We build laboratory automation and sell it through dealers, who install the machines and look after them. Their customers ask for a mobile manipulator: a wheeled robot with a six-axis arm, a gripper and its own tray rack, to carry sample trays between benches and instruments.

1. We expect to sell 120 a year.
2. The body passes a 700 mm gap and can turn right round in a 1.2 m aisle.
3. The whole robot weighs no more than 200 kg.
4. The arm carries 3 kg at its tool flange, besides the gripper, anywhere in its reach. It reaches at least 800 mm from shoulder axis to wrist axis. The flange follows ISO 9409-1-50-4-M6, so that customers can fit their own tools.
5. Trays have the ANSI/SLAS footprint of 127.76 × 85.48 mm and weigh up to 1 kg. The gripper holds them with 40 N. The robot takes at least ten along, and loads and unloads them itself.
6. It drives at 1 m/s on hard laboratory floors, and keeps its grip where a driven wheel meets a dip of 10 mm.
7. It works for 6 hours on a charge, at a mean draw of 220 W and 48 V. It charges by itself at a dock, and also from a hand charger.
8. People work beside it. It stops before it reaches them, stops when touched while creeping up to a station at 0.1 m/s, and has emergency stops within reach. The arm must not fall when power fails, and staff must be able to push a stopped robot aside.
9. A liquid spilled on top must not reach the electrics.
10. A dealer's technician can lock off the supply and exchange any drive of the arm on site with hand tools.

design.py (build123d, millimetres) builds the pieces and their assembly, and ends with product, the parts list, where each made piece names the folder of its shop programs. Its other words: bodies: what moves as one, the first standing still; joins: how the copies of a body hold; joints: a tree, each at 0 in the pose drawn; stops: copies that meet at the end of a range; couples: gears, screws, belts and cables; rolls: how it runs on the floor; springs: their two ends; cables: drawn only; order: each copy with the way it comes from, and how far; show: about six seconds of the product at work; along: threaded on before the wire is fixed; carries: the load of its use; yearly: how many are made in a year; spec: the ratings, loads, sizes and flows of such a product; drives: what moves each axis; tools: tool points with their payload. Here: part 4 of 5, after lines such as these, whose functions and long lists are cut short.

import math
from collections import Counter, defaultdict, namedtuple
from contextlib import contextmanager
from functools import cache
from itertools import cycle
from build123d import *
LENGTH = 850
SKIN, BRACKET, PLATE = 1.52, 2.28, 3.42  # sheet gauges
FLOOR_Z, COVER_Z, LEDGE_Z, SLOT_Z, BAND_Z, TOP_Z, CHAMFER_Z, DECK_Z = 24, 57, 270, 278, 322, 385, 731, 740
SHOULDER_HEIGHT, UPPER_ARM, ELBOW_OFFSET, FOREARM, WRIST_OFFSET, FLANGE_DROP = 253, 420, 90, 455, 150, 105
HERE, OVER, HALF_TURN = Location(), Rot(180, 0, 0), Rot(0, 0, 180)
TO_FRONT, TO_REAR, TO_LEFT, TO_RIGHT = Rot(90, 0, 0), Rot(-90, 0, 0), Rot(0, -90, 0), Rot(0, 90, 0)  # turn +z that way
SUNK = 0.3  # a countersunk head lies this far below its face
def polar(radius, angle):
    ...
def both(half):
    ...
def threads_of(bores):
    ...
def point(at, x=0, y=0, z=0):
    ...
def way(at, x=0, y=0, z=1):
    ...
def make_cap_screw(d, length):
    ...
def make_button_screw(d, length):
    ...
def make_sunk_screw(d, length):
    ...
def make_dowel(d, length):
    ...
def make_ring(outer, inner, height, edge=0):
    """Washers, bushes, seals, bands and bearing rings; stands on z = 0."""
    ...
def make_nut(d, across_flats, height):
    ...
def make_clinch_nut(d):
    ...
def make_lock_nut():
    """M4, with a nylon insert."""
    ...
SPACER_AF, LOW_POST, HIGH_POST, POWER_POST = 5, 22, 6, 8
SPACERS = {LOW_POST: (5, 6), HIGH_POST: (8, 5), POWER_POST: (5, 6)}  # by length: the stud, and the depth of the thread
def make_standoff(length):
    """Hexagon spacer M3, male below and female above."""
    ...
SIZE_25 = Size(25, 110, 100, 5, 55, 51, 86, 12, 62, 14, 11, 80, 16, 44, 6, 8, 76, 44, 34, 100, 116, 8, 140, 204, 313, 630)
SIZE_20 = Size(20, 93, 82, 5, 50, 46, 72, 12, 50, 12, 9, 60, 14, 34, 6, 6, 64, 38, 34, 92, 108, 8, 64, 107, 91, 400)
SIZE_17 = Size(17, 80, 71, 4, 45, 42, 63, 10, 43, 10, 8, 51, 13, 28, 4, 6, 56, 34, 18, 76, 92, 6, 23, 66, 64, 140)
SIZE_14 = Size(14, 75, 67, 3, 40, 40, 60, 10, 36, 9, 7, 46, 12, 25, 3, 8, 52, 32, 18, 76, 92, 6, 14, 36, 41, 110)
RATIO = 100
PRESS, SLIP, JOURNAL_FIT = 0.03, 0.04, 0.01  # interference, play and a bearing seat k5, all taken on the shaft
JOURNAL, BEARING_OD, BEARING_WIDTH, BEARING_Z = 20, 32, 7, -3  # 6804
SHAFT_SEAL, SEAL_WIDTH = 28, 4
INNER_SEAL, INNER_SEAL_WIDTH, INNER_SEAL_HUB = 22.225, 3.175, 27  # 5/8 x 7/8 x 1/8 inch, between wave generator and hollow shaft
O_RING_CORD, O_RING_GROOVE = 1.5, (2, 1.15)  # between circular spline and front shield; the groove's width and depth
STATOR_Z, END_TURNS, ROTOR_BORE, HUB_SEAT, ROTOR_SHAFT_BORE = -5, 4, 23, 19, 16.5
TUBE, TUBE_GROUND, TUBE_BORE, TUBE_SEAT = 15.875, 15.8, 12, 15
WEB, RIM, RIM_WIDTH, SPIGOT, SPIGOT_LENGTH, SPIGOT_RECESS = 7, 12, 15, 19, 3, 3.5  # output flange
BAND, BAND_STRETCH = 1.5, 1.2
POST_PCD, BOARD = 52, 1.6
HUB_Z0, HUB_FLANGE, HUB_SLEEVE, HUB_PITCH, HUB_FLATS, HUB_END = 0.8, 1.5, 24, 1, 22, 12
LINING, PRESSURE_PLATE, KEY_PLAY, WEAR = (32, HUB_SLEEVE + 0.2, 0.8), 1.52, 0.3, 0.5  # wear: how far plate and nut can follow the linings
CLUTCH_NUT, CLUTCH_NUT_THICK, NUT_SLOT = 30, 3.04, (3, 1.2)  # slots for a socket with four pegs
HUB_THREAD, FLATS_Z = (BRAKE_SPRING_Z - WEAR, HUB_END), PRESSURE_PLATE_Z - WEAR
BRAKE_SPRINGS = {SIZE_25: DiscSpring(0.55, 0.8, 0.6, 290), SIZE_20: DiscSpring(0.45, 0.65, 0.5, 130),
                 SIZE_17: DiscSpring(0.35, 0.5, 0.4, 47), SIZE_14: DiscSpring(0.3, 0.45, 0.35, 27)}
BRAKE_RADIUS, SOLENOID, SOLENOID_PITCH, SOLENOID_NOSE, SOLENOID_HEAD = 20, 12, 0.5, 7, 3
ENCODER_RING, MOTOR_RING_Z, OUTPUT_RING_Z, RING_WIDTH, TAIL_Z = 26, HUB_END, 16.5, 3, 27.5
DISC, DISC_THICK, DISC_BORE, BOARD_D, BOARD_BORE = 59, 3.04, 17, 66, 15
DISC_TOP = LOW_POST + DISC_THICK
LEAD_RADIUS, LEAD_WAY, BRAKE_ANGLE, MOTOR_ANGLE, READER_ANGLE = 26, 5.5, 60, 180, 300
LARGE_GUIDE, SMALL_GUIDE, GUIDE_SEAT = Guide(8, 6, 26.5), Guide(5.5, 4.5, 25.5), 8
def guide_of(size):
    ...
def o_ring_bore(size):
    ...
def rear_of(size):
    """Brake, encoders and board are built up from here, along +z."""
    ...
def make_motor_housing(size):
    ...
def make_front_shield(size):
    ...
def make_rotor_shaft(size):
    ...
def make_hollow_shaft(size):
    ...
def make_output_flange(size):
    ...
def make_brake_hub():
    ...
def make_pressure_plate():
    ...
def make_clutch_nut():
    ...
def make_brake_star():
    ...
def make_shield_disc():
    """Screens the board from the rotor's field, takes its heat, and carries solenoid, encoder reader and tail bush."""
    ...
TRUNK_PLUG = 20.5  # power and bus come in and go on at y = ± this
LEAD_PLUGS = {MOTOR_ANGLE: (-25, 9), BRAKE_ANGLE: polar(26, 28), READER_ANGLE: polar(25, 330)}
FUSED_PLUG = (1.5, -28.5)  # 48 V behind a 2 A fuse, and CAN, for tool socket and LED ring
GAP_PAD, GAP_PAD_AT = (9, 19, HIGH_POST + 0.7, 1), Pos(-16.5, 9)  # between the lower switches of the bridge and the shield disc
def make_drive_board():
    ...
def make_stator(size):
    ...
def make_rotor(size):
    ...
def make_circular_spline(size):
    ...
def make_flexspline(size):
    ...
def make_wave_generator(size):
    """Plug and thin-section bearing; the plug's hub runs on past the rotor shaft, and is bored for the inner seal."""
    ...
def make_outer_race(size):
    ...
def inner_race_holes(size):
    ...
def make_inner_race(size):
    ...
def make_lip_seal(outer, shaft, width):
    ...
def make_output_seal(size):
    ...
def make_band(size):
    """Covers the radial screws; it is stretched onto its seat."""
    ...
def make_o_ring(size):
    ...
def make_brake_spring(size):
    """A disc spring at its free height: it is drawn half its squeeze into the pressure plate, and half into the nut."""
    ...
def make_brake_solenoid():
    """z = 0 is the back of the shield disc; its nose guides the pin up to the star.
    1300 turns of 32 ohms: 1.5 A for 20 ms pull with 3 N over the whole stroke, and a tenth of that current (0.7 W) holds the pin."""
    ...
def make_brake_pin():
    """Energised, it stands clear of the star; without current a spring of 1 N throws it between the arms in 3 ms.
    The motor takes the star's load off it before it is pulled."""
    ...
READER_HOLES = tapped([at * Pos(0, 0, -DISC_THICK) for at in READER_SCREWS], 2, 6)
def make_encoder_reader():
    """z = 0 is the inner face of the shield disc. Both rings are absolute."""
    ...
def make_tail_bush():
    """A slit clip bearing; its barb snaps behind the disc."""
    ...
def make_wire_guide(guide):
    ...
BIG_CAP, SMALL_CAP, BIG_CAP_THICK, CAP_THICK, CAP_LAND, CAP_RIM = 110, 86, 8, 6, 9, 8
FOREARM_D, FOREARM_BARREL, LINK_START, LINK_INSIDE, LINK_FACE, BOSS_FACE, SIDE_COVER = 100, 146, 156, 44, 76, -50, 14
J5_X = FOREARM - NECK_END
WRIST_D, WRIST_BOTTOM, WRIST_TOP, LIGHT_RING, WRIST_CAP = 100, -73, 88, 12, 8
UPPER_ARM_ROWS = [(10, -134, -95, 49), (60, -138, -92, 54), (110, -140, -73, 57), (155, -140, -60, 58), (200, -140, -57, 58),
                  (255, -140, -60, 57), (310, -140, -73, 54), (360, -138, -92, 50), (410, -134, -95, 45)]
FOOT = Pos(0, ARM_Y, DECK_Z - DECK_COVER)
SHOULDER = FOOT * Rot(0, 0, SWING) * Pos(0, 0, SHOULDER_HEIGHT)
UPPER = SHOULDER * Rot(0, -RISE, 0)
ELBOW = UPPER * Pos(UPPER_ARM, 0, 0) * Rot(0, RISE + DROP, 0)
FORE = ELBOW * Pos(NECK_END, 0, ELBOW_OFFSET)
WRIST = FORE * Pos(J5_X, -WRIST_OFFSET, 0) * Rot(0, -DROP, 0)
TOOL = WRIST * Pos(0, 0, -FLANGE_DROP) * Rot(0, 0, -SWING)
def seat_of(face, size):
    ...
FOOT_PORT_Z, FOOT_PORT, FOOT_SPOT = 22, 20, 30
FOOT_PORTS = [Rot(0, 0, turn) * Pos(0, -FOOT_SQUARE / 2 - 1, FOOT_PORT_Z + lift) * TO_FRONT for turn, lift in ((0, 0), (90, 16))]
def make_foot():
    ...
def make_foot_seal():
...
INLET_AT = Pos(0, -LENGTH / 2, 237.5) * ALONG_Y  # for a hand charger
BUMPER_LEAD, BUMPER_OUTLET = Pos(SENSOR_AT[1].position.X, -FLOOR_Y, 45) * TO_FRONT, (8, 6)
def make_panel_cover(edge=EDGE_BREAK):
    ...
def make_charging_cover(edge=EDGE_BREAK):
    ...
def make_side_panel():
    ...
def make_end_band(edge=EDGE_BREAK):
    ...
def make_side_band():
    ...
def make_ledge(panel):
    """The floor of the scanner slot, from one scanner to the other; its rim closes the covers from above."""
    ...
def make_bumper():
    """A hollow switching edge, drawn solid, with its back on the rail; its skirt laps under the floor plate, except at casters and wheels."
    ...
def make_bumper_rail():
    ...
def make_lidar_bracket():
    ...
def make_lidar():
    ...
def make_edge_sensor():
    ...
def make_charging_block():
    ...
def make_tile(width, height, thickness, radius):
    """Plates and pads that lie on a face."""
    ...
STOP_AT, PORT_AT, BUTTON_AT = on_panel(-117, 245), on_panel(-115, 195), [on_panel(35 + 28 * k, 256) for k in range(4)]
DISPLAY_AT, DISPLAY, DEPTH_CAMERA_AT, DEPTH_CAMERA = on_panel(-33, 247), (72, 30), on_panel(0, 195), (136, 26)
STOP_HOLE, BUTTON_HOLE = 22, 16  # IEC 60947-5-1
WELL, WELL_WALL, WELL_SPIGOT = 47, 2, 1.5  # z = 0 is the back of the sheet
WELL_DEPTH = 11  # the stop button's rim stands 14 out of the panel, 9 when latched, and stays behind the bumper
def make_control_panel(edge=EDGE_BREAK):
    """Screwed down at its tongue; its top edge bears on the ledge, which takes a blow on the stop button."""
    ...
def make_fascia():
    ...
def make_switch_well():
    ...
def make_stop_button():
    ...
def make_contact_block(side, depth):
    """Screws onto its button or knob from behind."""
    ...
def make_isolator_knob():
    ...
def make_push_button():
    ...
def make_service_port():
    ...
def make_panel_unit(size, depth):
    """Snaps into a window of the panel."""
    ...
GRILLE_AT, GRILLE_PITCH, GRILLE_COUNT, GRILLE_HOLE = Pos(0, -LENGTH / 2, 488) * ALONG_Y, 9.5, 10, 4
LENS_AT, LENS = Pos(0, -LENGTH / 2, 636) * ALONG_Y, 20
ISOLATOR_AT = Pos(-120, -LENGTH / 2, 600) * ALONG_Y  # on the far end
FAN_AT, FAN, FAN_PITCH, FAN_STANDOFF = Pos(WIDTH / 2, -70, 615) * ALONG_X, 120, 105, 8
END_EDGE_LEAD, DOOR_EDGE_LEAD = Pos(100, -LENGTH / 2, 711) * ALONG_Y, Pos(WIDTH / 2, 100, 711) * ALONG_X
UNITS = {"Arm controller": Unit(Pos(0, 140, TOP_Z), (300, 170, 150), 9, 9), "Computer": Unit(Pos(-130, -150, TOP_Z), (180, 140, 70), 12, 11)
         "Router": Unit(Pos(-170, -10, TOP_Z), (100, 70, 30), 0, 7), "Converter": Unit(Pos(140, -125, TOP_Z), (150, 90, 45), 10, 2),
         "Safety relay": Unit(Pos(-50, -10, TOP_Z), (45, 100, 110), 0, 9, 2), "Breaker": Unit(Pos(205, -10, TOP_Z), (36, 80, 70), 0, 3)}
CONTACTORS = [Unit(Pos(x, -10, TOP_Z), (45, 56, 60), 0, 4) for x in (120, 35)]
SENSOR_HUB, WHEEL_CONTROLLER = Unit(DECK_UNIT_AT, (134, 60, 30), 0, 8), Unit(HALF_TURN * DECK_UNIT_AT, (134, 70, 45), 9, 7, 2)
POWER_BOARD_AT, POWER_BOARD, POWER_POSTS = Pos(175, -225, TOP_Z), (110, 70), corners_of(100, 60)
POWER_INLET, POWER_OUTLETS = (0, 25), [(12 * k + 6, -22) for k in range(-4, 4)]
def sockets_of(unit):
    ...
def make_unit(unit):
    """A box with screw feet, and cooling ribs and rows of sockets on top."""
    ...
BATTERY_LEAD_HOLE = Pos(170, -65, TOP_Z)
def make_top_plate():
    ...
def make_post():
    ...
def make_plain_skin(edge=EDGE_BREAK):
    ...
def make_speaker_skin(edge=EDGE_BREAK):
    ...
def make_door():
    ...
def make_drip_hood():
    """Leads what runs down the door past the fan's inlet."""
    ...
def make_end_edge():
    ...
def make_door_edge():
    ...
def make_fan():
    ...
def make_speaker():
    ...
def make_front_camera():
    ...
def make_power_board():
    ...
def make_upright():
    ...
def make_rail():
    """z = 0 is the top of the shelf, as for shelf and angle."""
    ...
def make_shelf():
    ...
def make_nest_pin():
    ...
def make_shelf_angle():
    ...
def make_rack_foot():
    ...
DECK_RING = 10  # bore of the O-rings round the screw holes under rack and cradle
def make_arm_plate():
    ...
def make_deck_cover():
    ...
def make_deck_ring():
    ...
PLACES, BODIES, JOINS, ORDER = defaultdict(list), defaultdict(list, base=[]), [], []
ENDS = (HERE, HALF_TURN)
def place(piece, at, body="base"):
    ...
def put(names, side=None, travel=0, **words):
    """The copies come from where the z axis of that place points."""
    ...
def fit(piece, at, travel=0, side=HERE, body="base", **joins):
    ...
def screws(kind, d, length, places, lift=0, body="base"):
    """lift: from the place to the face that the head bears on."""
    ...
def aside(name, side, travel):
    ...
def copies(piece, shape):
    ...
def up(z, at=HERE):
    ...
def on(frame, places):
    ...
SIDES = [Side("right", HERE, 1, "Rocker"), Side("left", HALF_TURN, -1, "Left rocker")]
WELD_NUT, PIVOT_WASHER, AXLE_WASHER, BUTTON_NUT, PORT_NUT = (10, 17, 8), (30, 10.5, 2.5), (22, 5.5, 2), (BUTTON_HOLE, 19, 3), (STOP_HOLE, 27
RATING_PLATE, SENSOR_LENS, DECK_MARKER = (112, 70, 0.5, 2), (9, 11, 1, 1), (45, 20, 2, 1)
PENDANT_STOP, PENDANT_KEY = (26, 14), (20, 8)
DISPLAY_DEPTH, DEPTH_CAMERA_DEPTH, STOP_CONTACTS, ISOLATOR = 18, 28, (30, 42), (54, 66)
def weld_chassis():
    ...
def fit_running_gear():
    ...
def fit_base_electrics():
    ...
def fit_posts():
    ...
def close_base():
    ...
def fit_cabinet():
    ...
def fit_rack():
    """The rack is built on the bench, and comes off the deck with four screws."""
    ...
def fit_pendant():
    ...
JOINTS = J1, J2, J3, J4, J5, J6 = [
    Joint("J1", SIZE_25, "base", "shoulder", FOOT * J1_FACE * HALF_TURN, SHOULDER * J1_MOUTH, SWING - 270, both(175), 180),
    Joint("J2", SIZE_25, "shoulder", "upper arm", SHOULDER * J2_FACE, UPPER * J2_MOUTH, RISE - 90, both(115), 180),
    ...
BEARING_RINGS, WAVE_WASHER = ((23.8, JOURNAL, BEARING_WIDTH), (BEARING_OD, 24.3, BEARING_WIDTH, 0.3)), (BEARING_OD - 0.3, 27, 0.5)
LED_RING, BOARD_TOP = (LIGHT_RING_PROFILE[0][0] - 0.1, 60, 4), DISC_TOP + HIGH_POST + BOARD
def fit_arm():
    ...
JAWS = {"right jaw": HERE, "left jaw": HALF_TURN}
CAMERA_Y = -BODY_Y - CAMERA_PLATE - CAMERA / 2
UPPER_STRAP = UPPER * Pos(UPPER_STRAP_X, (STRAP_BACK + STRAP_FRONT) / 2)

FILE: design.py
STRAPS = [("Upper arm strap", "Upper arm", "upper arm", UPPER_STRAP, Pos(0, (STRAP_FRONT - STRAP_BACK) / 2 + STRAP + 0.1) * TO_REAR),
          ("Barrel strap", "Forearm", "forearm", FORE * Pos(BARREL_STRAP_X, 0), up(FOREARM_D / 2 + STRAP)),
          ("Link strap", "Forearm", "forearm", FORE * Pos(LINK_STRAP_X, 0), Pos(0, 60, LINK_WIDTH / 2 + STRAP))]


def fit_tool():
    fit("Dowel 6x12", TOOL * Pos(ISO_PCD / 2, 0, -5.5), 15, OVER, "tool", press="Tool flange-1")
    fit("Tool adapter", TOOL, 20, OVER, "tool")
    screws("Cap", 6, 12, on(TOOL, ADAPTER_SCREWS), -ADAPTER_COUNTERBORE, "tool")
    with aside("gripper", OVER, 20):
        fit("Gripper body", TOOL, body="tool")
        motor = up(GRIP_MOTOR_Z, TOOL)
        put([place("Grip motor", motor, "tool"), place("Grip shaft", motor, "pinion")], HERE, 100)
        screws("Cap", 3, 10, on(TOOL, GRIP_MOTOR_SCREWS), body="tool")
        for jaw, turn in JAWS.items():
            guide = TOOL * turn * GUIDE_AT
            fit("Guide rail", guide, 25, body="tool")
            screws("Cap", 3, 8, on(guide, GUIDE_SCREWS), GUIDE_RAIL[2] - RAIL_HEAD[1], "tool")
            fit("Carriage", guide, GUIDE_RAIL[0], TO_RIGHT, jaw)
        fit("Pinion", up(PINION_Z, TOOL), 20, OVER, "pinion", glue="Grip shaft-1")
        for jaw, turn in JAWS.items():
            fit("Jaw", TOOL * turn, 20, OVER, jaw)
            screws("Cap", 3, 6, on(TOOL * turn, CARRIAGE_SCREWS), -JAW_COUNTERBORE, jaw)
        fit("Jaw keeper", up(BODY_END - KEEPER, TOOL), 10, OVER, "tool")
        screws("Sunk", 3, 8, on(up(BODY_END - KEEPER, TOOL), KEEPER_SCREWS), -SUNK, "tool")
    screws("Cap", 4, 16, on(TOOL, EAR_SCREWS), body="tool")
    for jaw, side in zip(JAWS, (1, -1)):
        at = TOOL * Pos(side * JAW_X, 0, FINGER_Z)
        finger = fit("Finger", at, 20, OVER, jaw)
        screws("Cap", 4, 12, on(at, [hole for hole in FINGER_SCREWS if hole.position.Y * side > 0]), -FINGER_COUNTERBORE, jaw)
        fit("Finger pad", at * Pos(-side * FINGER_BLADE / 2, PAD_Y, -FINGER_HEIGHT / 2) * Rot(0, -90 * side, 0), 10, body=jaw, glue=finger)
    with aside("cameras", TO_FRONT, 30):
        fit("Camera plate", TOOL, body="tool")
        for at in [TOOL * Pos(x, CAMERA_Y) for x in both(CAMERA_X)]:
            fit("Camera", at, 20, TO_FRONT, "tool")
            put([place("Camera lens", up(CAMERA_FACE, at), "tool"), place("Focus ring", up(CAMERA_FACE + FOCUS_Z, at), "tool")], OVER, 15)
        screws("Cap", 3, 8, on(TOOL, CAMERA_SCREWS), body="tool")
    screws("Cap", 4, 8, on(TOOL, CAMERA_PLATE_SCREWS), CAMERA_PLATE, "tool")
    fit("Hose end", TOOL, 20, TO_LEFT, "tool")
    screws("Cap", 3, 40, on(TOOL, HOSE_END_SCREWS), HOSE_END[0], "tool")
    for strap, link, body, at, holder in STRAPS:
        put([place(strap, at, body)], in_place="opened")
        fit("Hose holder", at * holder, 20, body=body)
        JOINS.append([f"{strap}-1", f"{link}-1", "clamp"])


for stage in (weld_chassis, fit_posts, fit_running_gear, fit_base_electrics, close_base, fit_cabinet, fit_arm, fit_tool, fit_rack, fit_pendant):
    stage()


# ---------------------------------------------------------------- Cables

CABLES = []
LANES = cycle(range(570, 700, 10))  # heights at which leads cross the cabinet
BLACK_LEAD, GREY_LEAD, RED_LEAD, ORANGE_LEAD, BLUE_LEAD, GREEN_LEAD, YELLOW_LEAD = (
    f"{colour} rubber" for colour in ("#1b1c1f", "#8a8d93", "#c62832", "#e8731a", "#2455b0", "#2f9e5b", "#e9c21a"))
TRUNK_WIRE, TRUNK = 2.7, (RED_LEAD, BLACK_LEAD, GREEN_LEAD)  # 48 V and 0 V at 2.5 mm2, and the CAN pair
PLUG_RISE, SIGNAL_LEAD = 17, 1.6  # the height of a power plug in its socket, and the wire of brake and encoder
PLUG_TURN = PLUG_RISE + TRUNK_PLUG / 2  # above this the wires have turned round
PHASE_WIRE = {SIZE_25: 2.4, SIZE_20: 2.2, SIZE_17: 1.8, SIZE_14: 1.8}  # 1.5, 1 and 0.5 mm2
CHARGING_LEAD, BLOCK_LEAD_DEPTH = 8, 13  # two cores of 4 mm2; the block's lead rises this far behind the cover's face


def via(body, frame, *points):
    return [(body, Vector(point(frame, *xyz))) for xyz in points]


def lay(route, d, *finishes):
    """One wire of each finish, side by side along a line of (body, point) whose corners are rounded."""
    bodies, p = zip(*route)
    heads = [(b - a).normalized() for a, b in zip(p, p[1:])]
    room = [(b - a).length / (2 if 0 < k < len(heads) - 1 else 1) for k, (a, b) in enumerate(zip(p, p[1:]))]
    spots = [(bodies[0], p[0], heads[0])]
    for k in range(1, len(heads)):
        lead = min(room[k - 1], room[k], 4.5 * d * math.tan(math.radians(heads[k - 1].get_angle(heads[k])) / 2))
        spots += [(bodies[k], p[k] - heads[k - 1] * lead, heads[k - 1]), (bodies[k], p[k] + heads[k] * lead, heads[k])]
    spots.append((bodies[-1], p[-1], heads[-1]))
    spots = [spot for spot, later in zip(spots, spots[1:]) if (spot[1] - later[1]).length > 0.5] + spots[-1:]
    for k, finish in enumerate(finishes):
        before, through = heads[0], []
        offset = Plane((0, 0, 0), z_dir=before).from_local_coords(polar(0.6 * d * (len(finishes) > 1), 120 * k))
        for body, at, head in spots:
            offset, before = offset - (before + head) * (offset.dot(head) / (1 + before.dot(head))), head
            through.append([body, [round(v, 2) for v in at + offset], [round(v, 4) for v in head]])
        CABLES.append({"d": d, "finish": finish, "through": through})


def drape(d, finish, *spots):
    """A hose or lead that hangs in a free curve through (body, place, point, direction)."""
    CABLES.append({"d": d, "finish": finish, "through": [[body, point(frame, *xyz), way(frame, *head)] for body, frame, xyz, head in spots]})


# Arm


def board_of(joint):
    return up(BOARD_TOP, seat_of(joint.face, joint.size) * rear_of(joint.size))


def through_shaft(joint):
    """From the plug on one side of the board over its rim into the hollow shaft."""
    return (via(joint.housing, board_of(joint), (0, -TRUNK_PLUG, 0), (0, -TRUNK_PLUG, PLUG_TURN), (0, 0, PLUG_TURN))
            + via(joint.output, joint.mouth, (0, 0, WEB)))


def round_rim(joint):
    """From the plug on the other side out over the board's rim."""
    return via(joint.housing, board_of(joint), (0, TRUNK_PLUG, 0), (0, TRUNK_PLUG, PLUG_TURN), (0, 2 * TRUNK_PLUG, PLUG_TURN))


def wire_joint(joint):
    """The motor's wires come through their guide tube, and turn down into their plug in a wide loop."""
    board, guide, socket = board_of(joint), polar(guide_of(joint.size).radius, MOTOR_ANGLE), LEAD_PLUGS[MOTOR_ANGLE]
    lay(via(joint.housing, board, (*guide, -BOARD_TOP - 11), (*guide, 4), (-12, -6, PLUG_TURN), (*socket, PLUG_TURN), (*socket, 0)),
        PHASE_WIRE[joint.size], RED_LEAD, BLUE_LEAD, BLACK_LEAD)
    for angle, start in ((BRAKE_ANGLE, DISC_TOP + SOLENOID_HEAD), (READER_ANGLE, LOW_POST)):
        notch, socket = polar(LEAD_RADIUS, angle), LEAD_PLUGS[angle]
        lay(via(joint.housing, board, (*notch, start - BOARD_TOP), (*notch, PLUG_RISE), (*socket, PLUG_RISE), (*socket, 0)), SIGNAL_LEAD, GREY_LEAD)


def wire_arm():
    hub_y, passage, channel = sum(UPPER_ARM_ROWS[1][1:3]) / 2, LINK_START - 22, 62
    hops = [through_shaft(J1) + via("shoulder", SHOULDER, (0, 0, -48), (0, 30, -48), (0, 48, -2 * TRUNK_PLUG)) + round_rim(J2)[::-1],
            through_shaft(J2) + via("upper arm", UPPER, (0, hub_y, 0), (200, -100, 0), (UPPER_ARM, hub_y, 0)) + through_shaft(J3)[::-1],
            round_rim(J3) + via("elbow", ELBOW, (0, 28, 2 * TRUNK_PLUG), (18, 0, 66), (52, 0, ELBOW_OFFSET)) + through_shaft(J4)[::-1],
            round_rim(J4)[:1] + via("forearm", FORE, (passage, TRUNK_PLUG, 0), (passage, channel, 0), (J5_X - 100, channel, 0)) + round_rim(J5)[::-1],
            through_shaft(J5) + via("wrist", WRIST, (0, 2 * TRUNK_PLUG, 0)) + round_rim(J6)[::-1]]
    for hop in hops:
        lay(hop, TRUNK_WIRE, *TRUNK)
    for joint in JOINTS:
        wire_joint(joint)
    fused = via(J6.housing, board_of(J6), (*FUSED_PLUG, 0), (*FUSED_PLUG, PLUG_TURN))
    lay(fused + via("wrist", up(WRIST_TOP, WRIST), (0, -34, -12), (0, -34, 3)), SIGNAL_LEAD, *TRUNK)
    lay(fused + through_shaft(J6)[2:3] + via("tool", J6.mouth * TOOL_SOCKET_AT, (0, 0, -ISO_SPIGOT / 2), (0, 0, -9)), SIGNAL_LEAD, *TRUNK)


# Base and cabinet

FREE_SOCKETS = {name: iter(on(unit.at, sockets_of(unit))) for name, unit in
                {**UNITS, "K1": CONTACTORS[0], "K2": CONTACTORS[1], "Sensor hub": SENSOR_HUB, "Wheel controller": WHEEL_CONTROLLER}.items()}
FREE_SOCKETS["Power board"] = iter(POWER_BOARD_AT * Pos(*spot, POWER_POST + BOARD) for spot in POWER_OUTLETS)
RISERS = {turn: iter(range(-80, 81, 16)) for turn in ENDS}  # through the windows of the top plate
RISER_Y, WAIST_LANE = -272, 205


def plug(name):
    return via("base", next(FREE_SOCKETS[name]), (0, 0, 0))


def across(a, b, z=None):
    """Joins two routes that end going up."""
    z, (start, end) = z or next(LANES), (a[-1][1], b[-1][1])
    return a + via("base", HERE, (start.X, start.Y, z), (end.X, end.Y, z)) + b[::-1]


def rise(turn, route, z):
    """Carries a route on from the waist into the cabinet."""
    return route + via("base", turn, (next(RISERS[turn]), RISER_Y, z))


def level(route, socket):
    """Carries a route on at its height, to where a socket or another route lies under it."""
    (x, y, _), z = socket[-1][1], route[-1][1].Z
    return route + via("base", HERE, (x, y, z)) + socket[::-1]


def behind(at, depth, reach, x=0):
    """Straight out of the back of something that sits in a panel."""
    return via("base", at, (x, 0, -depth), (x, 0, -depth - reach))


def off_battery(side, lift):
    """From a plug on the battery's front through the grommet beside it, into the waist."""
    x, z = WALL_X + BATTERY_PLATE + PLUG_AXIS, PLUG_Z + lift
    return via("base", HERE, (x, side * (PLUG_Y + PLUG_OUTLET), z), (x, side * PLUG_WAY_Y, z), (BATTERY_LEAD_HOLE.position.X, side * PLUG_WAY_Y, z))


def wire_supply():
    (x, y, _), isolator, depth = BATTERY_LEAD_HOLE.position, HALF_TURN * ISOLATOR_AT, SKIN + WELL_DEPTH + WELL_WALL + ISOLATOR[1]
    power, signal, over_battery = -2.5, 4.5, 315
    lay(level(behind(isolator, depth, 60, -14), off_battery(-1, power) + via("base", HERE, (x, -PLUG_WAY_Y, over_battery), (x, y, over_battery))), 9, ORANGE_LEAD)
    lay(level(behind(isolator, depth, 60, 14), plug("Breaker")), 9, ORANGE_LEAD)
    lay(behind(BUTTON_AT[0], 26, 100) + off_battery(-1, signal)[::-1], 4, GREY_LEAD)
    inlet = HALF_TURN * INLET_AT
    lay(off_battery(1, power)[:2] + via("base", HERE, (0, PLUG_WAY_Y, PLUG_Z + power)) + via("base", inlet, (0, 0, -22)), CHARGING_LEAD, ORANGE_LEAD)
    lay(via("base", inlet, (0, -STOP_HOLE / 2, -BLOCK_LEAD_DEPTH)) + via("base", HERE, (0, LENGTH / 2 - BLOCK_LEAD_DEPTH, CHARGE_WINDOW[2] - 1)),
        CHARGING_LEAD, ORANGE_LEAD)
    lay(across(rise(HALF_TURN, off_battery(1, signal), over_battery), plug("Computer")), 4, GREEN_LEAD)
    for a, b in (("Breaker", "K1"), ("K1", "K2"), ("K2", "Arm controller"), ("K2", "Wheel controller"), ("Breaker", "Converter")):
        lay(across(plug(a), plug(b)), 9, ORANGE_LEAD)
    lay(across(plug("Converter"), via("base", POWER_BOARD_AT, (*POWER_INLET, POWER_POST + BOARD))), 6, BLUE_LEAD)
    for name in ("Computer", "Router", "Safety relay", "Arm controller", "Sensor hub", "Wheel controller"):
        lay(across(plug("Power board"), plug(name)), 5, BLUE_LEAD)
    for turn in ENDS:
        lay(level(via("base", turn * FAN_AT * OVER, (0, 0, FAN_STANDOFF + 25), (0, 0, FAN_STANDOFF + 60)), plug("Power board")), SIGNAL_LEAD, RED_LEAD, BLACK_LEAD)


def wire_scanner(turn, side, name):
    (x, y, z), (way_x, way_y, way_z) = LIDAR_LEAD.position, LIDAR_LEAD_WAY.position
    route = via("base", turn, (x + side, y, z), (x + side, y, way_z), (way_x + side, way_y - 28, way_z), (way_x + side, way_y + 55, way_z))
    lay(across(rise(turn, route, way_z + 100), plug(name)), 6, GREY_LEAD)


def wire_stop_chain():
    """Whatever can stop the robot ends at the safety relay. Each controller has two leads from it: emergency stop, and protective stop."""
    for at, depth, d in ((STOP_AT, BRACKET + WELL_DEPTH + WELL_WALL + STOP_CONTACTS[1], 5), (BUTTON_AT[1], 26, 3)):
        lay(across(rise(HERE, behind(at, depth, 95 - depth), at.position.Z), plug("Safety relay")), d, YELLOW_LEAD)
    for x, name, finish in ((-3, "Safety relay", YELLOW_LEAD), (3, "Wheel controller", BLUE_LEAD)):  # the brake release
        lay(across(rise(HERE, behind(BUTTON_AT[2], 26, 69, x), BUTTON_AT[2].position.Z), plug(name)), 3, finish)
    lay(across(behind(FOOT * FOOT_PORTS[1], 12, 28, 5.5), plug("Safety relay")), 5, YELLOW_LEAD)  # the pendant's stop button
    for turn in ENDS:
        (_, y, z), x = BUMPER_LEAD.position, SENSOR_LEADS[1].position.X + 3.2
        bumper = via("base", turn, (x, y + BUMPER_OUTLET[1], z), (x, SENSOR_LEADS[1].position.Y, z), (x, SENSOR_LEADS[1].position.Y, 250), (70, -340, 250))
        lay(across(rise(turn, bumper, 250), plug("Safety relay")), 3, YELLOW_LEAD)
        wire_scanner(turn, -4, "Safety relay")
    for name in (*["Arm controller", "Wheel controller"] * 2, "K1", "K2", "Router"):
        lay(across(plug("Safety relay"), plug(name)), 5, YELLOW_LEAD)
    lay(across(via("base", GLAND_AT, (0, 5, DECK_Z - 20)), plug("Safety relay")), 4, BLUE_LEAD)  # the gripper's supply
    (near, far), (right, left) = [[turn * at for turn in ENDS] for at in (END_EDGE_LEAD, DOOR_EDGE_LEAD)]
    for a, b in ((left, near), (near, right), (right, far)):  # the safety edges under the deck form one chain
        lay(behind(a, BUMPER_OUTLET[1], 25, 2) + behind(b, BUMPER_OUTLET[1], 25, -2)[::-1], 3, YELLOW_LEAD)
    lay(level(behind(left, BUMPER_OUTLET[1], 25, -2), plug("Safety relay")), 3, YELLOW_LEAD)


def wire_base():
    for name in ("Computer", "Arm controller"):
        lay(across(plug("Router"), plug(name)), 5, GREY_LEAD)
    for turn, unit in ((HERE, "Sensor hub"), (HALF_TURN, "Wheel controller")):
        lay(across(plug(unit), plug("Computer")), 5, GREEN_LEAD)
        for at in on(turn, SENSOR_AT):
            socket, middle = plug(unit), sum(SENSOR_Z) / 2
            x = (turn * Pos(socket[0][1])).position.X
            lay(level(via("base", at, (0, 3 + SENSOR[1], middle), (0, SENSOR_LEAD_Y, middle), (0, SENSOR_LEAD_Y, WAIST_LANE))
                      + via("base", turn, (x, -364, WAIST_LANE)), socket), 3, BLACK_LEAD)
        wire_scanner(turn, 4, "Router")
    lay(level(behind(BUTTON_AT[3], 26, 16), plug("Sensor hub")), 3, GREY_LEAD)
    for at, depth, name in ((PORT_AT, 22, "Router"), (DISPLAY_AT, DISPLAY_DEPTH, "Computer"), (DEPTH_CAMERA_AT, DEPTH_CAMERA_DEPTH, "Computer")):
        lay(across(rise(HERE, behind(at, depth, 90 - depth), at.position.Z), plug(name)), 5, BLACK_LEAD)
    for at, depth in ((GRILLE_AT, 30), (LENS_AT, 22)):
        lay(level(behind(at, SKIN + depth, 50), plug("Computer")), 4, BLACK_LEAD)
    for side in SIDES:
        for x, d, finish in ((120 * side.hand, 8, ORANGE_LEAD), (70 * side.hand, 5, GREEN_LEAD)):
            lay(across(via(side.name + " rocker", HERE, (x, GEARBOX / 2, AXLE_Z)) + via("base", HERE, (x, 200, AXLE_Z)), plug("Wheel controller"), 225), d, finish)
    lay(across(round_rim(J1)[:1], plug("Arm controller")), TRUNK_WIRE, *TRUNK)
    for port in on(FOOT, FOOT_PORTS):
        lay(across(behind(port, 12, 28), plug("Arm controller")), 5, GREY_LEAD)
    lay(via("base", FOOT * FOOT_PORTS[1], (0, 0, 9), (0, 0, 28)) + via("base", HERE, (112, 170, DECK_Z + 6), (125, 105, DECK_Z + 4), (235, 105, DECK_Z + 6))
        + via("base", PENDANT_AT, (52, -PENDANT[1] / 2 - 22, PENDANT[2] / 2), (52, -PENDANT[1] / 2, PENDANT[2] / 2)), 6, RED_LEAD)


def wire_tool():
    holders = [(body, at * holder, (0, 0, HOLDER_HEIGHT), (1, 0, 0)) for _, _, body, at, holder in STRAPS]
    hose_x, hose_z, top = -BODY_X - HOSE_END[0] / 2, HOSE_END[2] / 2 - ADAPTER + 2, HOSE_END[2] - ADAPTER
    drape(HOSE, "#26272b rubber", ("base", GLAND_AT, (0, 0, DECK_Z - 20), (0, 0, 1)), ("base", GLAND_AT, (0, 0, DECK_Z + 28), (0, 0, 1)),
          ("base", GLAND_AT, (80, 14, DECK_Z + 106), (1, 0, 0.25)), ("shoulder", SHOULDER, (-78, -45, 0), (0, 0, 1)),
          ("shoulder", SHOULDER, (-20, -40, 78), (1, 0, 0.3)), holders[0], ("upper arm", UPPER, (330, -40, 75), (1, 0, 0.6)),
          ("upper arm", UPPER, (UPPER_ARM + 95, -20, 75), (0.6, 0, -0.8)), holders[1], ("forearm", FORE, (150, 24, 90), (1, 0.35, 0)), holders[2],
          ("forearm", FORE, (395, 52, 48), (1, -0.35, -0.15)), ("tool", TOOL, (hose_x, -HOSE_END[1] / 2, hose_z), (0, 1, 0)))
    for x, y, name in ((-3, 0, "Computer"), (3, 0, "Arm controller"), (0, -5, "Computer")):  # left camera, gripper's signals, right camera
        lay(across(via("base", GLAND_AT, (x, y, DECK_Z - 20)), plug(name)), 5, BLACK_LEAD)
    (left, right), y = both(CAMERA_X), CAMERA_Y
    drape(9, BLACK_LEAD, ("tool", TOOL, (hose_x - 8, -8, top), (0, 0, 1)), ("tool", TOOL, (-52, -40, 85), (0, -0.2, 1)), ("tool", TOOL, (-88, -46, 118), (-1, 0, 0)),
          ("tool", TOOL, (-130, y, 72), (0, 0, -1)), ("tool", TOOL, (-88, y, 26), (1, 0, -0.15)), ("tool", TOOL, (left, y, -12), (0, 0, -1)))
    lay(via("tool", TOOL, (hose_x, HOSE_END[1] / 2, 14), (hose_x, 56, 14), (right + 12, 56, 14), (right + 12, y + 30, 30), (right, y, 30), (right, y, -12)), 5, BLACK_LEAD)
    lay(via("tool", TOOL, (hose_x, 0, -ADAPTER), (hose_x, 0, GRIP_LEAD.position.Z), (2 - GRIP_MOTOR / 2, 0, GRIP_LEAD.position.Z)), 3.5, BLACK_LEAD)


for stage in (wire_arm, wire_supply, wire_stop_chain, wire_base, wire_tool):
    stage()


if __name__ == "__main__":
    assembly = Compound(children=[
        *copies("Floor plate", make_floor_plate()),  # Floor plate
        *copies("Chassis wall", make_chassis_wall()),  # Chassis wall
        *copies("Weld nut", make_nut(*WELD_NUT)),  # Weld nut
        *copies("Spring seat", make_spring_seat()),  # Spring seat
        *copies("Bumper rail", make_bumper_rail()),  # Bumper rail
        *copies("End deck", make_end_deck()),  # End deck
        *copies("Outrigger", make_outrigger()),  # Outrigger
        *copies("Battery tray", make_battery_tray()),  # Battery tray
        *copies("Top plate", make_top_plate()),  # Top plate
        *copies("Post", make_post()),  # Post
        *copies("Caster plate", make_caster_plate()),  # Caster plate
        *copies("Caster fork", make_caster_fork()),  # Caster fork
        *copies("Caster wheel", make_caster_wheel()),  # Caster wheel
        *copies("Rocker", make_rocker()),  # Rocker
        *copies("Left rocker", make_left_rocker()),  # Left rocker
        *copies("Pivot bush", make_ring(BUSH + PRESS, PIVOT, 25, 0.4)),  # Pivot bush
        *copies("Gearmotor", make_gearmotor()),  # Gearmotor
        *copies("Gearmotor shaft", make_gearmotor_shaft()),  # Gearmotor shaft
        *copies("Wheel hub", make_wheel_hub()),  # Wheel hub
        *copies("Wheel tyre", make_wheel_tyre()),  # Wheel tyre
        *copies("Axle washer", make_ring(*AXLE_WASHER)),  # Axle washer
        *copies("Wheel spring", make_wheel_spring()),  # Wheel spring
        *copies("Spring cup", make_spring_cup()),  # Spring cup
        *copies("Pivot sleeve", make_pivot_sleeve()),  # Pivot sleeve
        *copies("Pivot washer", make_ring(*PIVOT_WASHER)),  # Pivot washer
        *copies("Large grommet", make_grommet(*LARGE_GROMMET)),  # Large grommet
        *copies("Small grommet", make_grommet(*SMALL_GROMMET)),  # Small grommet
        *copies("Battery", make_battery()),  # Battery
        *copies("Battery plug", make_battery_plug()),  # Battery plug
        *copies("Sensor hub", make_unit(SENSOR_HUB)),  # Sensor hub
        *copies("Wheel controller", make_unit(WHEEL_CONTROLLER)),  # Wheel controller
        *copies("Edge sensor", make_edge_sensor()),  # Edge sensor
        *copies("Sensor lens", make_tile(*SENSOR_LENS)),  # Sensor lens
        *copies("Scanner bracket", make_lidar_bracket()),  # Scanner bracket
        *copies("Scanner", make_lidar()),  # Scanner
        *copies("Control panel", make_control_panel()),  # Control panel
        *copies("Stop well", make_switch_well()),  # Stop well
        *copies("Fascia", make_fascia()),  # Fascia
        *copies("Stop button", make_stop_button()),  # Stop button
        *copies("Stop contacts", make_contact_block(*STOP_CONTACTS)),  # Stop contacts
        *copies("Service port", make_service_port()),  # Service port
        *copies("Port nut", make_nut(*PORT_NUT)),  # Port nut
        *copies("Push button", make_push_button()),  # Push button
        *copies("Release button", make_push_button()),  # Release button
        *copies("Button nut", make_nut(*BUTTON_NUT)),  # Button nut
        *copies("Display", make_panel_unit(DISPLAY, DISPLAY_DEPTH)),  # Display
        *copies("Depth camera", make_panel_unit(DEPTH_CAMERA, DEPTH_CAMERA_DEPTH)),  # Depth camera
        *copies("Charging block", make_charging_block()),  # Charging block
        *copies("Panel ledge", make_ledge(True)),  # Panel ledge
        *copies("Plain ledge", make_ledge(False)),  # Plain ledge
        *copies("Bumper", make_bumper()),  # Bumper
        *copies("Panel cover", make_panel_cover()),  # Panel cover
        *copies("Side panel", make_side_panel()),  # Side panel
        *copies("End band", make_end_band()),  # End band
        *copies("Side band", make_side_band()),  # Side band
        *copies("Charging cover", make_charging_cover()),  # Charging cover
        *copies("Charging inlet", make_service_port()),  # Charging inlet
        *copies("Rating plate", make_tile(*RATING_PLATE)),  # Rating plate
        *copies("Arm controller", make_unit(UNITS["Arm controller"])),  # Arm controller
        *copies("Computer", make_unit(UNITS["Computer"])),  # Computer
        *copies("Router", make_unit(UNITS["Router"])),  # Router
        *copies("Converter", make_unit(UNITS["Converter"])),  # Converter
        *copies("Safety relay", make_unit(UNITS["Safety relay"])),  # Safety relay
        *copies("Breaker", make_unit(UNITS["Breaker"])),  # Breaker
        *copies("Contactor", make_unit(CONTACTORS[0])),  # Contactor
        *copies("Power board", make_power_board()),  # Power board
        *copies("Arm plate", make_arm_plate()),  # Arm plate
        *copies("Speaker skin", make_speaker_skin()),  # Speaker skin
        *copies("Speaker", make_speaker()),  # Speaker
        *copies("Front camera", make_front_camera()),  # Front camera
        *copies("Plain skin", make_plain_skin()),  # Plain skin
        *copies("Isolator well", make_switch_well()),  # Isolator well
        *copies("Isolator knob", make_isolator_knob()),  # Isolator knob
        *copies("Isolator", make_contact_block(*ISOLATOR)),  # Isolator
        *copies("Door", make_door()),  # Door
        *copies("Drip hood", make_drip_hood()),  # Drip hood
        *copies("End edge", make_end_edge()),  # End edge
        *copies("Door edge", make_door_edge()),  # Door edge
        *copies("Standoff", make_ring(4.2, 3, FAN_STANDOFF)),  # Standoff
        *copies("Fan", make_fan()),  # Fan
        *copies("Deck cover", make_deck_cover()),  # Deck cover
        *copies("Hose gland", make_hose_gland()),  # Hose gland
        *copies("Deck marker", make_tile(*DECK_MARKER)),  # Deck marker
        *copies("Foot", make_foot()),  # Foot

        *copies("Foot seal", make_foot_seal()),  # Foot seal
        *copies("Motor housing 25", make_motor_housing(SIZE_25)),  # Motor housing 25
        *copies("Large wire guide", make_wire_guide(LARGE_GUIDE)),  # Large wire guide
        *copies("Stator 25", make_stator(SIZE_25)),  # Stator 25
        *copies("Wave washer", make_ring(*WAVE_WASHER)),  # Wave washer
        *copies("Rotor shaft long", make_rotor_shaft(SIZE_25)),  # Rotor shaft long
        *copies("Rotor 25", make_rotor(SIZE_25)),  # Rotor 25
        *copies("Bearing inner ring", make_ring(*BEARING_RINGS[0])),  # Bearing inner ring
        *copies("Bearing outer ring", make_ring(*BEARING_RINGS[1])),  # Bearing outer ring
        *copies("Front shield 25", make_front_shield(SIZE_25)),  # Front shield 25
        *copies("Shaft seal", make_lip_seal(SHAFT_SEAL, JOURNAL, SEAL_WIDTH)),  # Shaft seal
        *copies("Inner seal", make_lip_seal(INNER_SEAL, TUBE, INNER_SEAL_WIDTH)),  # Inner seal
        *copies("Wave generator 25", make_wave_generator(SIZE_25)),  # Wave generator 25
        *copies("Flexspline 25", make_flexspline(SIZE_25)),  # Flexspline 25
        *copies("Circular spline 25", make_circular_spline(SIZE_25)),  # Circular spline 25
        *copies("O-ring 25", make_o_ring(SIZE_25)),  # O-ring 25
        *copies("Outer race 25", make_outer_race(SIZE_25)),  # Outer race 25
        *copies("Output seal 25", make_output_seal(SIZE_25)),  # Output seal 25
        *copies("Inner race 25", make_inner_race(SIZE_25)),  # Inner race 25
        *copies("Brake hub", make_brake_hub()),  # Brake hub
        *copies("Brake lining", make_ring(*LINING)),  # Brake lining
        *copies("Brake star", make_brake_star()),  # Brake star
        *copies("Pressure plate", make_pressure_plate()),  # Pressure plate
        *copies("Brake spring 25", make_brake_spring(SIZE_25)),  # Brake spring 25
        *copies("Brake spring 20", make_brake_spring(SIZE_20)),  # Brake spring 20
        *copies("Brake spring 17", make_brake_spring(SIZE_17)),  # Brake spring 17
        *copies("Brake spring 14", make_brake_spring(SIZE_14)),  # Brake spring 14
        *copies("Clutch nut", make_clutch_nut()),  # Clutch nut
        *copies("Motor encoder ring", make_ring(ENCODER_RING, HUB_SEAT + PRESS + SLIP, RING_WIDTH, 0.3)),  # Motor encoder ring
        *copies("Output flange 25", make_output_flange(SIZE_25)),  # Output flange 25
        *copies("Hollow shaft 25", make_hollow_shaft(SIZE_25)),  # Hollow shaft 25
        *copies("Output encoder ring", make_ring(ENCODER_RING, TUBE_SEAT, RING_WIDTH, 0.3)),  # Output encoder ring
        *copies("Shield disc", make_shield_disc()),  # Shield disc
        *copies("Tail bush", make_tail_bush()),  # Tail bush
        *copies("Brake solenoid", make_brake_solenoid()),  # Brake solenoid
        *copies("Brake pin", make_brake_pin()),  # Brake pin
        *copies("Encoder reader", make_encoder_reader()),  # Encoder reader
        *copies("Gap pad", make_tile(*GAP_PAD)),  # Gap pad
        *copies("Drive board", make_drive_board()),  # Drive board
        *copies("Foot connector", make_foot_connector()),  # Foot connector
        *copies("Shoulder", make_shoulder()),  # Shoulder
        *copies("Band 25", make_band(SIZE_25)),  # Band 25
        *copies("Upper arm", make_upper_arm()),  # Upper arm
        *copies("Elbow", make_elbow()),  # Elbow
        *copies("Motor housing 20", make_motor_housing(SIZE_20)),  # Motor housing 20
        *copies("Stator 20", make_stator(SIZE_20)),  # Stator 20
        *copies("Rotor 20", make_rotor(SIZE_20)),  # Rotor 20
        *copies("Front shield 20", make_front_shield(SIZE_20)),  # Front shield 20
        *copies("Wave generator 20", make_wave_generator(SIZE_20)),  # Wave generator 20
        *copies("Flexspline 20", make_flexspline(SIZE_20)),  # Flexspline 20
        *copies("Circular spline 20", make_circular_spline(SIZE_20)),  # Circular spline 20
        *copies("O-ring 20", make_o_ring(SIZE_20)),  # O-ring 20
        *copies("Outer race 20", make_outer_race(SIZE_20)),  # Outer race 20
        *copies("Output seal 20", make_output_seal(SIZE_20)),  # Output seal 20
        *copies("Inner race 20", make_inner_race(SIZE_20)),  # Inner race 20
        *copies("Output flange 20", make_output_flange(SIZE_20)),  # Output flange 20
        *copies("Hollow shaft 20", make_hollow_shaft(SIZE_20)),  # Hollow shaft 20
        *copies("Band 20", make_band(SIZE_20)),  # Band 20
        *copies("Forearm", make_forearm()),  # Forearm
        *copies("Motor housing 17", make_motor_housing(SIZE_17)),  # Motor housing 17
        *copies("Stator 17", make_stator(SIZE_17)),  # Stator 17
        *copies("Rotor 17", make_rotor(SIZE_17)),  # Rotor 17
        *copies("Front shield 17", make_front_shield(SIZE_17)),  # Front shield 17
        *copies("Wave generator 17", make_wave_generator(SIZE_17)),  # Wave generator 17
        *copies("Flexspline 17", make_flexspline(SIZE_17)),  # Flexspline 17
        *copies("Circular spline 17", make_circular_spline(SIZE_17)),  # Circular spline 17
        *copies("O-ring 17", make_o_ring(SIZE_17)),  # O-ring 17
        *copies("Outer race 17", make_outer_race(SIZE_17)),  # Outer race 17
        *copies("Output seal 17", make_output_seal(SIZE_17)),  # Output seal 17
        *copies("Inner race 17", make_inner_race(SIZE_17)),  # Inner race 17
        *copies("Output flange 17", make_output_flange(SIZE_17)),  # Output flange 17
        *copies("Hollow shaft 17", make_hollow_shaft(SIZE_17)),  # Hollow shaft 17
        *copies("Motor housing 14", make_motor_housing(SIZE_14)),  # Motor housing 14
        *copies("Small wire guide", make_wire_guide(SMALL_GUIDE)),  # Small wire guide
        *copies("Stator 14", make_stator(SIZE_14)),  # Stator 14
        *copies("Rotor shaft short", make_rotor_shaft(SIZE_14)),  # Rotor shaft short
        *copies("Rotor 14", make_rotor(SIZE_14)),  # Rotor 14
        *copies("Front shield 14", make_front_shield(SIZE_14)),  # Front shield 14
        *copies("Wave generator 14", make_wave_generator(SIZE_14)),  # Wave generator 14
        *copies("Flexspline 14", make_flexspline(SIZE_14)),  # Flexspline 14
        *copies("Circular spline 14", make_circular_spline(SIZE_14)),  # Circular spline 14
        *copies("O-ring 14", make_o_ring(SIZE_14)),  # O-ring 14
        *copies("Outer race 14", make_outer_race(SIZE_14)),  # Outer race 14
        *copies("Output seal 14", make_output_seal(SIZE_14)),  # Output seal 14
        *copies("Inner race 14", make_inner_race(SIZE_14)),  # Inner race 14
        *copies("Output flange 14", make_output_flange(SIZE_14)),  # Output flange 14
        *copies("Hollow shaft 14", make_hollow_shaft(SIZE_14)),  # Hollow shaft 14
        *copies("Band 14", make_band(SIZE_14)),  # Band 14
        *copies("Wrist", make_wrist()),  # Wrist
        *copies("Tool flange", make_tool_flange()),  # Tool flange
        *copies("Tool socket", make_tool_socket()),  # Tool socket
        *copies("Big cap", make_cap(BIG_CAP, BIG_CAP_THICK)),  # Big cap
        *copies("Hub cap", make_cap(SMALL_CAP)),  # Hub cap
        *copies("Forearm cap", make_cap(SMALL_CAP)),  # Forearm cap
        *copies("Side cover", make_side_cover()),  # Side cover
        *copies("Light ring", make_light_ring()),  # Light ring
        *copies("LED ring", make_ring(*LED_RING)),  # LED ring
        *copies("Wrist cap", make_wrist_cap()),  # Wrist cap
        *copies("Tool adapter", make_tool_adapter()),  # Tool adapter
        *copies("Gripper body", make_gripper_body()),  # Gripper body
        *copies("Grip motor", make_grip_motor()),  # Grip motor
        *copies("Grip shaft", make_grip_shaft()),  # Grip shaft
        *copies("Guide rail", make_guide_rail()),  # Guide rail
        *copies("Carriage", make_carriage()),  # Carriage
        *copies("Pinion", make_pinion()),  # Pinion
        *copies("Jaw", make_jaw()),  # Jaw
        *copies("Jaw keeper", make_jaw_keeper()),  # Jaw keeper
        *copies("Finger", make_finger()),  # Finger
        *copies("Finger pad", make_finger_pad()),  # Finger pad
        *copies("Camera plate", make_camera_plate()),  # Camera plate
        *copies("Camera", make_camera()),  # Camera
        *copies("Camera lens", make_camera_lens()),  # Camera lens
        *copies("Focus ring", make_ring(*FOCUS_RING)),  # Focus ring
        *copies("Hose end", make_hose_end()),  # Hose end
        *copies("Upper arm strap", make_upper_strap()),  # Upper arm strap
        *copies("Hose holder", make_hose_holder()),  # Hose holder
        *copies("Barrel strap", make_barrel_strap()),  # Barrel strap
        *copies("Link strap", make_link_strap()),  # Link strap
        *copies("Deck O-ring", make_deck_ring()),  # Deck O-ring
        *copies("Rack foot", make_rack_foot()),  # Rack foot
        *copies("Upright", make_upright()),  # Upright
        *copies("Shelf angle", make_shelf_angle()),  # Shelf angle
        *copies("Rail", make_rail()),  # Rail
        *copies("Shelf", make_shelf()),  # Shelf
        *copies("Nest pin", make_nest_pin()),  # Nest pin
        *copies("Lock nut", make_lock_nut()),  # Lock nut
        *copies("Pendant cradle", make_pendant_cradle()),  # Pendant cradle
        *copies("Pendant stop", make_knob(*PENDANT_STOP)),  # Pendant stop
        *copies("Pendant key", make_knob(*PENDANT_KEY)),  # Pendant key
        *copies("Pendant", make_pendant()),  # Pendant
        *copies("Pendant screen", make_pendant_screen()),  # Pendant screen
        *copies("Magnet", make_ring(*MAGNET)),  # Magnet
        *copies("Button screw M4x8", make_button_screw(4, 8)),  # Button screw M4x8
        *copies("Button screw M6x16", make_button_screw(6, 16)),  # Button screw M6x16
        *copies("Cap screw M2x8", make_cap_screw(2, 8)),  # Cap screw M2x8
        *copies("Cap screw M3x6", make_cap_screw(3, 6)),  # Cap screw M3x6
        *copies("Cap screw M3x8", make_cap_screw(3, 8)),  # Cap screw M3x8
        *copies("Cap screw M3x10", make_cap_screw(3, 10)),  # Cap screw M3x10
        *copies("Cap screw M3x12", make_cap_screw(3, 12)),  # Cap screw M3x12
        *copies("Cap screw M3x20", make_cap_screw(3, 20)),  # Cap screw M3x20
        *copies("Cap screw M3x30", make_cap_screw(3, 30)),  # Cap screw M3x30
        *copies("Cap screw M3x35", make_cap_screw(3, 35)),  # Cap screw M3x35
        *copies("Cap screw M3x40", make_cap_screw(3, 40)),  # Cap screw M3x40
        *copies("Cap screw M3x45", make_cap_screw(3, 45)),  # Cap screw M3x45
        *copies("Cap screw M4x8", make_cap_screw(4, 8)),  # Cap screw M4x8
        *copies("Cap screw M4x12", make_cap_screw(4, 12)),  # Cap screw M4x12
        *copies("Cap screw M4x16", make_cap_screw(4, 16)),  # Cap screw M4x16
        *copies("Cap screw M4x45", make_cap_screw(4, 45)),  # Cap screw M4x45
        *copies("Cap screw M5x8", make_cap_screw(5, 8)),  # Cap screw M5x8
        *copies("Cap screw M5x10", make_cap_screw(5, 10)),  # Cap screw M5x10
        *copies("Cap screw M5x12", make_cap_screw(5, 12)),  # Cap screw M5x12
        *copies("Cap screw M5x16", make_cap_screw(5, 16)),  # Cap screw M5x16
        *copies("Cap screw M5x50", make_cap_screw(5, 50)),  # Cap screw M5x50
        *copies("Cap screw M5x55", make_cap_screw(5, 55)),  # Cap screw M5x55
        *copies("Cap screw M6x10", make_cap_screw(6, 10)),  # Cap screw M6x10
        *copies("Cap screw M6x12", make_cap_screw(6, 12)),  # Cap screw M6x12
        *copies("Cap screw M6x16", make_cap_screw(6, 16)),  # Cap screw M6x16
        *copies("Cap screw M8x20", make_cap_screw(8, 20)),  # Cap screw M8x20
        *copies("Cap screw M8x30", make_cap_screw(8, 30)),  # Cap screw M8x30
        *copies("Cap screw M10x12", make_cap_screw(10, 12)),  # Cap screw M10x12
        *copies("Cap screw M10x45", make_cap_screw(10, 45)),  # Cap screw M10x45
        *copies("Clinch nut M4", make_clinch_nut(4)),  # Clinch nut M4
        *copies("Clinch nut M5", make_clinch_nut(5)),  # Clinch nut M5
        *copies("Clinch nut M6", make_clinch_nut(6)),  # Clinch nut M6
        *copies("Dowel 4x12", make_dowel(4, 12)),  # Dowel 4x12
        *copies("Dowel 6x12", make_dowel(6, 12)),  # Dowel 6x12
        *copies("Dowel 6x16", make_dowel(6, 16)),  # Dowel 6x16
        *copies("Spacer M3x6", make_standoff(HIGH_POST)),  # Spacer M3x6
        *copies("Spacer M3x8", make_standoff(POWER_POST)),  # Spacer M3x8
        *copies("Spacer M3x22", make_standoff(LOW_POST)),  # Spacer M3x22
        *copies("Sunk screw M3x8", make_sunk_screw(3, 8)),  # Sunk screw M3x8
        *copies("Sunk screw M4x12", make_sunk_screw(4, 12)),  # Sunk screw M4x12
        *copies("Sunk screw M4x16", make_sunk_screw(4, 16)),  # Sunk screw M4x16
        *copies("Sunk screw M4x25", make_sunk_screw(4, 25)),  # Sunk screw M4x25
        *copies("Sunk screw M6x25", make_sunk_screw(6, 25)),  # Sunk screw M6x25
        *copies("Sunk screw M6x30", make_sunk_screw(6, 30)),  # Sunk screw M6x30
        *copies("Sunk screw M8x30", make_sunk_screw(8, 30)),  # Sunk screw M8x30
    ])

# ---------------------------------------------------------------- Product

WHITE, GREY, BLACK, LIGHT_GREY = "#e4e7ec paint", "#7c818f paint", "#17181b paint", "#dcdde0 paint"
BLACK_PLASTIC, GREY_PLASTIC, RED_PLASTIC, RUBBER = "#17181b plastic", "#a9adb5 plastic", "#d5262b plastic", "#1b1c1f rubber"
CASTING, BAR_ALLOY, HARD_ALLOY, SHEET_ALLOY = "aluminium A356", "aluminium 6061-T6", "aluminium 7075-T6", "aluminium 5052-H32"
MILD_STEEL, SHEET_STEEL, SHAFT_STEEL = "mild steel S235", "steel DC01", "steel C45"
SIZES = (SIZE_25, SIZE_20, SIZE_17, SIZE_14)
SIZE_GRAMS = {25: (640, 200, 435, 90, 175, 615, 415), 20: (460, 130, 270, 55, 104, 410, 190), 17: (175, 42, 205, 33, 62, 310, 140),
              14: (150, 35, 180, 20, 44, 280, 110)}


def made(material, finish, *names, folder=None, **words):
    return {name: {"folder": folder or name.lower().replace(" ", "_"), "material": material, "finish": finish, **words} for name in names}


def bought(name, material, finish, grams, holes=(), **words):
    return {"bought": name, "material": material, "finish": finish, "grams": grams, **({"threads": threads_of(holes)} if holes else {}), **words}


def thread(male, d, pitch, z0, z1):
    return {"male": male, "d": d, "pitch": pitch, "from": [0, 0, z0], "to": [0, 0, z1]}


def standard_parts():
    norms = {"Cap screw": "ISO4762", "Button screw": "ISO7380", "Sunk screw": "ISO10642", "Dowel": "ISO2338", "Clinch nut": "CLINCH"}
    return {piece: {"bought": f"{norms[kind]} {size}"} for piece in PLACES for kind, _, size in [piece.rpartition(" ")] if kind in norms}


def joint_parts(size):
    n, spring, (stator, rotor, spline, cup, generator, outer, inner) = size.name, BRAKE_SPRINGS[size], SIZE_GRAMS[size.name]
    motor, reducer = f"frameless servo motor {size.stator} mm, 48 V {size.watts} W", f"strain wave reducer size {n}, {RATIO}:1, with crossed roller bearing"
    return {**made(BAR_ALLOY, "aluminium", f"Motor housing {n}", f"Front shield {n}"), **made(HARD_ALLOY, "aluminium", f"Output flange {n}"),
            **made("stainless steel 304", "stainless steel", f"Hollow shaft {n}"),
            f"Stator {n}": bought(motor, "electrical steel M270-35A", "copper", stator),
            f"Rotor {n}": bought(motor, "steel", "blackened steel", rotor),
            f"Circular spline {n}": bought(reducer, "ductile iron", "steel", spline), f"Flexspline {n}": bought(reducer, "alloy steel 42CrMo4", "steel", cup),
            f"Wave generator {n}": bought(reducer, "bearing steel 100Cr6", "steel", generator),
            f"Outer race {n}": bought(reducer, "bearing steel 100Cr6", "blackened steel", outer),
            f"Inner race {n}": bought(reducer, "bearing steel 100Cr6", "steel", inner, inner_race_holes(size)),
            f"Output seal {n}": bought(reducer, "rubber NBR", RUBBER, 2),
            f"O-ring {n}": {"bought": f"ORING {o_ring_bore(size)}x{O_RING_CORD}"},
            f"Brake spring {n}": bought(f"disc spring {LINING[0]} x {LINING[1]} x {spring.thick}, cone {spring.cone}, {spring.newtons} N as fitted",
                                        "spring steel", "steel", round(2.7 * spring.thick, 1), flexible=True)}


CASTER, GEARMOTOR = "swivel caster 75 mm, 100 kg, polyurethane tread", "servo gearmotor 48 V 400 W, planetary gearbox 20:1, 24 V brake and encoder"
DRIVE_WHEEL, GRIP_DRIVE = "drive wheel 150 x 40, polyurethane tread", "servo gearmotor 24 V 20 W, planetary gearbox 50:1, brake, encoder and driver"
EDGE_SENSOR, HOSE_CLAMP = "laser distance sensor 24 V 1 W", "hose holder on a worm-drive band clamp"
BRAKE = "brake solenoid 48 V with sprung pin, 32 ohms, 0.7 W holding, 1.5 A for 20 ms to pull in"
STOP_SWITCH = "emergency stop button 22 mm, twist to release, 2 NC contacts, 24 V 3 A"
HAND_PENDANT, ISOLATOR_SWITCH = "hand pendant 24 V 3 W with stop button, 2 NC contacts", "DC isolator switch 22 mm, 2 poles, 60 V 63 A, with lockable knob"
LINEAR_GUIDE, C_MOUNT_LENS = "miniature ball guide MGN9H, preloaded, rail 60 long", "C-mount lens 12 mm"

PIECES = {
    **made(MILD_STEEL, LIGHT_GREY, "Floor plate", "Chassis wall", "End deck", "Outrigger", "Battery tray", "Spring seat", "Bumper rail", "Top plate"),
    **made(MILD_STEEL, BLACK, "Scanner bracket", "Control panel", "Pendant cradle"),
    **made(MILD_STEEL, BLACK, "Stop well", folder="switch_well"), **made(MILD_STEEL, WHITE, "Isolator well", folder="switch_well"),
    **made(BAR_ALLOY, "aluminium", "Rocker", "Left rocker", "Arm plate"), **made(SHAFT_STEEL, "blackened steel", "Pivot sleeve", "Spring cup"),
    **made("spring steel", "zinc steel", "Wheel spring"), **made("aluminium 6063-T6", "aluminium", "Post"), **made(SHEET_ALLOY, "#26282d anodised", "Fascia"),
    **made(SHEET_STEEL, WHITE, "Panel cover", "Charging cover", "Side panel", "End band", "Side band", "Speaker skin", "Plain skin", "Door", "Drip hood"),
    **made("ABS", "#e4e7ec plastic", "Panel ledge", "Plain ledge", "Deck cover"),
    **made(BAR_ALLOY, LIGHT_GREY, "Upright", "Rail", "Shelf angle", "Rack foot", "Shelf"),
    **made(CASTING, GREY, "Foot", "Shoulder", "Upper arm", "Elbow"), **made(CASTING, WHITE, "Forearm", "Wrist"),
    **made("PA12", GREY, "Big cap"), **made("PA12", GREY, "Hub cap", folder="small_cap"), **made("PA12", WHITE, "Forearm cap", folder="small_cap"),
    **made("PA12", WHITE, "Side cover", "Wrist cap"), **made("acrylic", "#8df5c8 plastic", "Light ring"),
    **made(SHAFT_STEEL, "steel", "Rotor shaft long", "Rotor shaft short", "Brake star", "Pressure plate"), **made("galvanised steel DX51D", "zinc steel", "Shield disc"),
    **made(SHAFT_STEEL, "steel", "Brake hub", threads=[thread(True, HUB_SLEEVE, HUB_PITCH, *HUB_THREAD)]),
    **made(SHAFT_STEEL, "steel", "Clutch nut", threads=[thread(False, HUB_SLEEVE, HUB_PITCH, 0, CLUTCH_NUT_THICK)]),
    **made("FR4", "#14602f plastic", "Drive board", "Power board"), **made(HARD_ALLOY, "#2b2b2e anodised", "Tool flange"),
    **made(BAR_ALLOY, "#17181b anodised", "Tool adapter", "Gripper body", "Finger", "Camera plate"), **made(SHAFT_STEEL, "blackened steel", "Jaw", "Pinion", "Jaw keeper"),
    **standard_parts(), **{piece: words for size in SIZES for piece, words in joint_parts(size).items()},
    **{f"Band {size.name}": bought(f"sealing band {size.neck} x {RIM} x {BAND}", "rubber EPDM", "#6c717e rubber", 7) for size in (SIZE_25, SIZE_20, SIZE_14)},
    "Bearing inner ring": {"bought": "BEARING 6804"}, "Bearing outer ring": {"bought": "BEARING 6804"}, "Magnet": {"bought": "MAGNET 20x3"},
    "Deck O-ring": {"bought": f"ORING {DECK_RING}x{O_RING_CORD}"},
    "Lock nut": {"bought": "ISO10511 M4"}, "Standoff": {"bought": f"STANDOFF M3x{FAN_STANDOFF}"},
    **{f"Spacer M3x{length}": bought(f"hexagon spacer M3 x {length}, male and female", "brass C360", "brass", round(length / 6, 1),
                                     threads=[thread(True, 3, 0.5, 0, -stud), thread(False, 3, 0.5, length, length - depth)]) for length, (stud, depth) in SPACERS.items()},
    "Wave washer": bought("wave spring washer for bearing 6804, 0.5 as fitted", "spring steel", "steel", 0.6),
    "Shaft seal": bought("lip seal 20 x 28 x 4", "rubber NBR", RUBBER, 1.5), "Inner seal": bought("lip seal 5/8 x 7/8 x 1/8 inch", "rubber NBR", RUBBER, 1),
    "Motor encoder ring": bought("magnetic encoder ring 26 x 19, absolute", "steel", "blackened steel", 8),
    "Output encoder ring": bought("magnetic encoder ring 26 x 15, absolute", "steel", "blackened steel", 11),
    "Encoder reader": bought("encoder reader with two heads, 3.3 V 0.1 W", "PA6", BLACK_PLASTIC, 4, READER_HOLES),
    "Brake solenoid": bought(BRAKE, "steel", "zinc steel", 11, threads=[thread(True, SOLENOID, SOLENOID_PITCH, 0, -DISC_THICK - 1)]),
    "Brake pin": bought(BRAKE, "hardened shaft steel", "steel", 1.5),
    "Brake lining": bought("friction washer 24.2 x 32 x 0.8", "phenolic laminate", "#5a4632 plastic", 0.5),
    **{f"{name} wire guide": bought(f"glass-epoxy tube {guide.d} x {guide.bore}, cut to length", "phenolic laminate", "#b9c48a plastic", grams)
       for name, guide, grams in (("Large", LARGE_GUIDE, 1.2), ("Small", SMALL_GUIDE, 0.5))},
    "Gap pad": bought("thermal gap pad, 6 W/mK, self-adhesive", "silicone", "#8f9bb0 rubber", 3),
    "Tool socket": bought("panel socket M8, 4 poles, 60 V 3 A", "brass C360", "brass", 7, threads=[thread(True, TOOL_SOCKET, 1, 0, -9)]),
    "Foot seal": bought("polyurethane sealant", "rubber", "#7c818f rubber", 22),
    "Nest pin": bought("locating pin 6 mm with cone head, ground shank 4 m6", "stainless steel 303", "stainless steel", 1),
    "Guide rail": bought(LINEAR_GUIDE, "stainless steel 420", "steel", 23), "Carriage": bought(LINEAR_GUIDE, "stainless steel 420", "steel", 26, CARRIAGE_THREADS),
    "Small grommet": bought("grommet 10 x 14", "rubber EPDM", RUBBER, 1), "Large grommet": bought("grommet 18 x 24", "rubber EPDM", RUBBER, 2),
    "Tail bush": bought("slit clip bearing 15 x 17", "acetal (POM)", "#d8d2b0 plastic", 0.4),
    "LED ring": bought("LED ring 48 V 1.5 W with CAN input", "FR4", "#8df5c8 plastic", 9),
    "Foot connector": bought("panel socket M20, 8 poles", "brass C360", GREY, 35, threads=[thread(True, FOOT_PORT, 1.5, 0, -12)]),
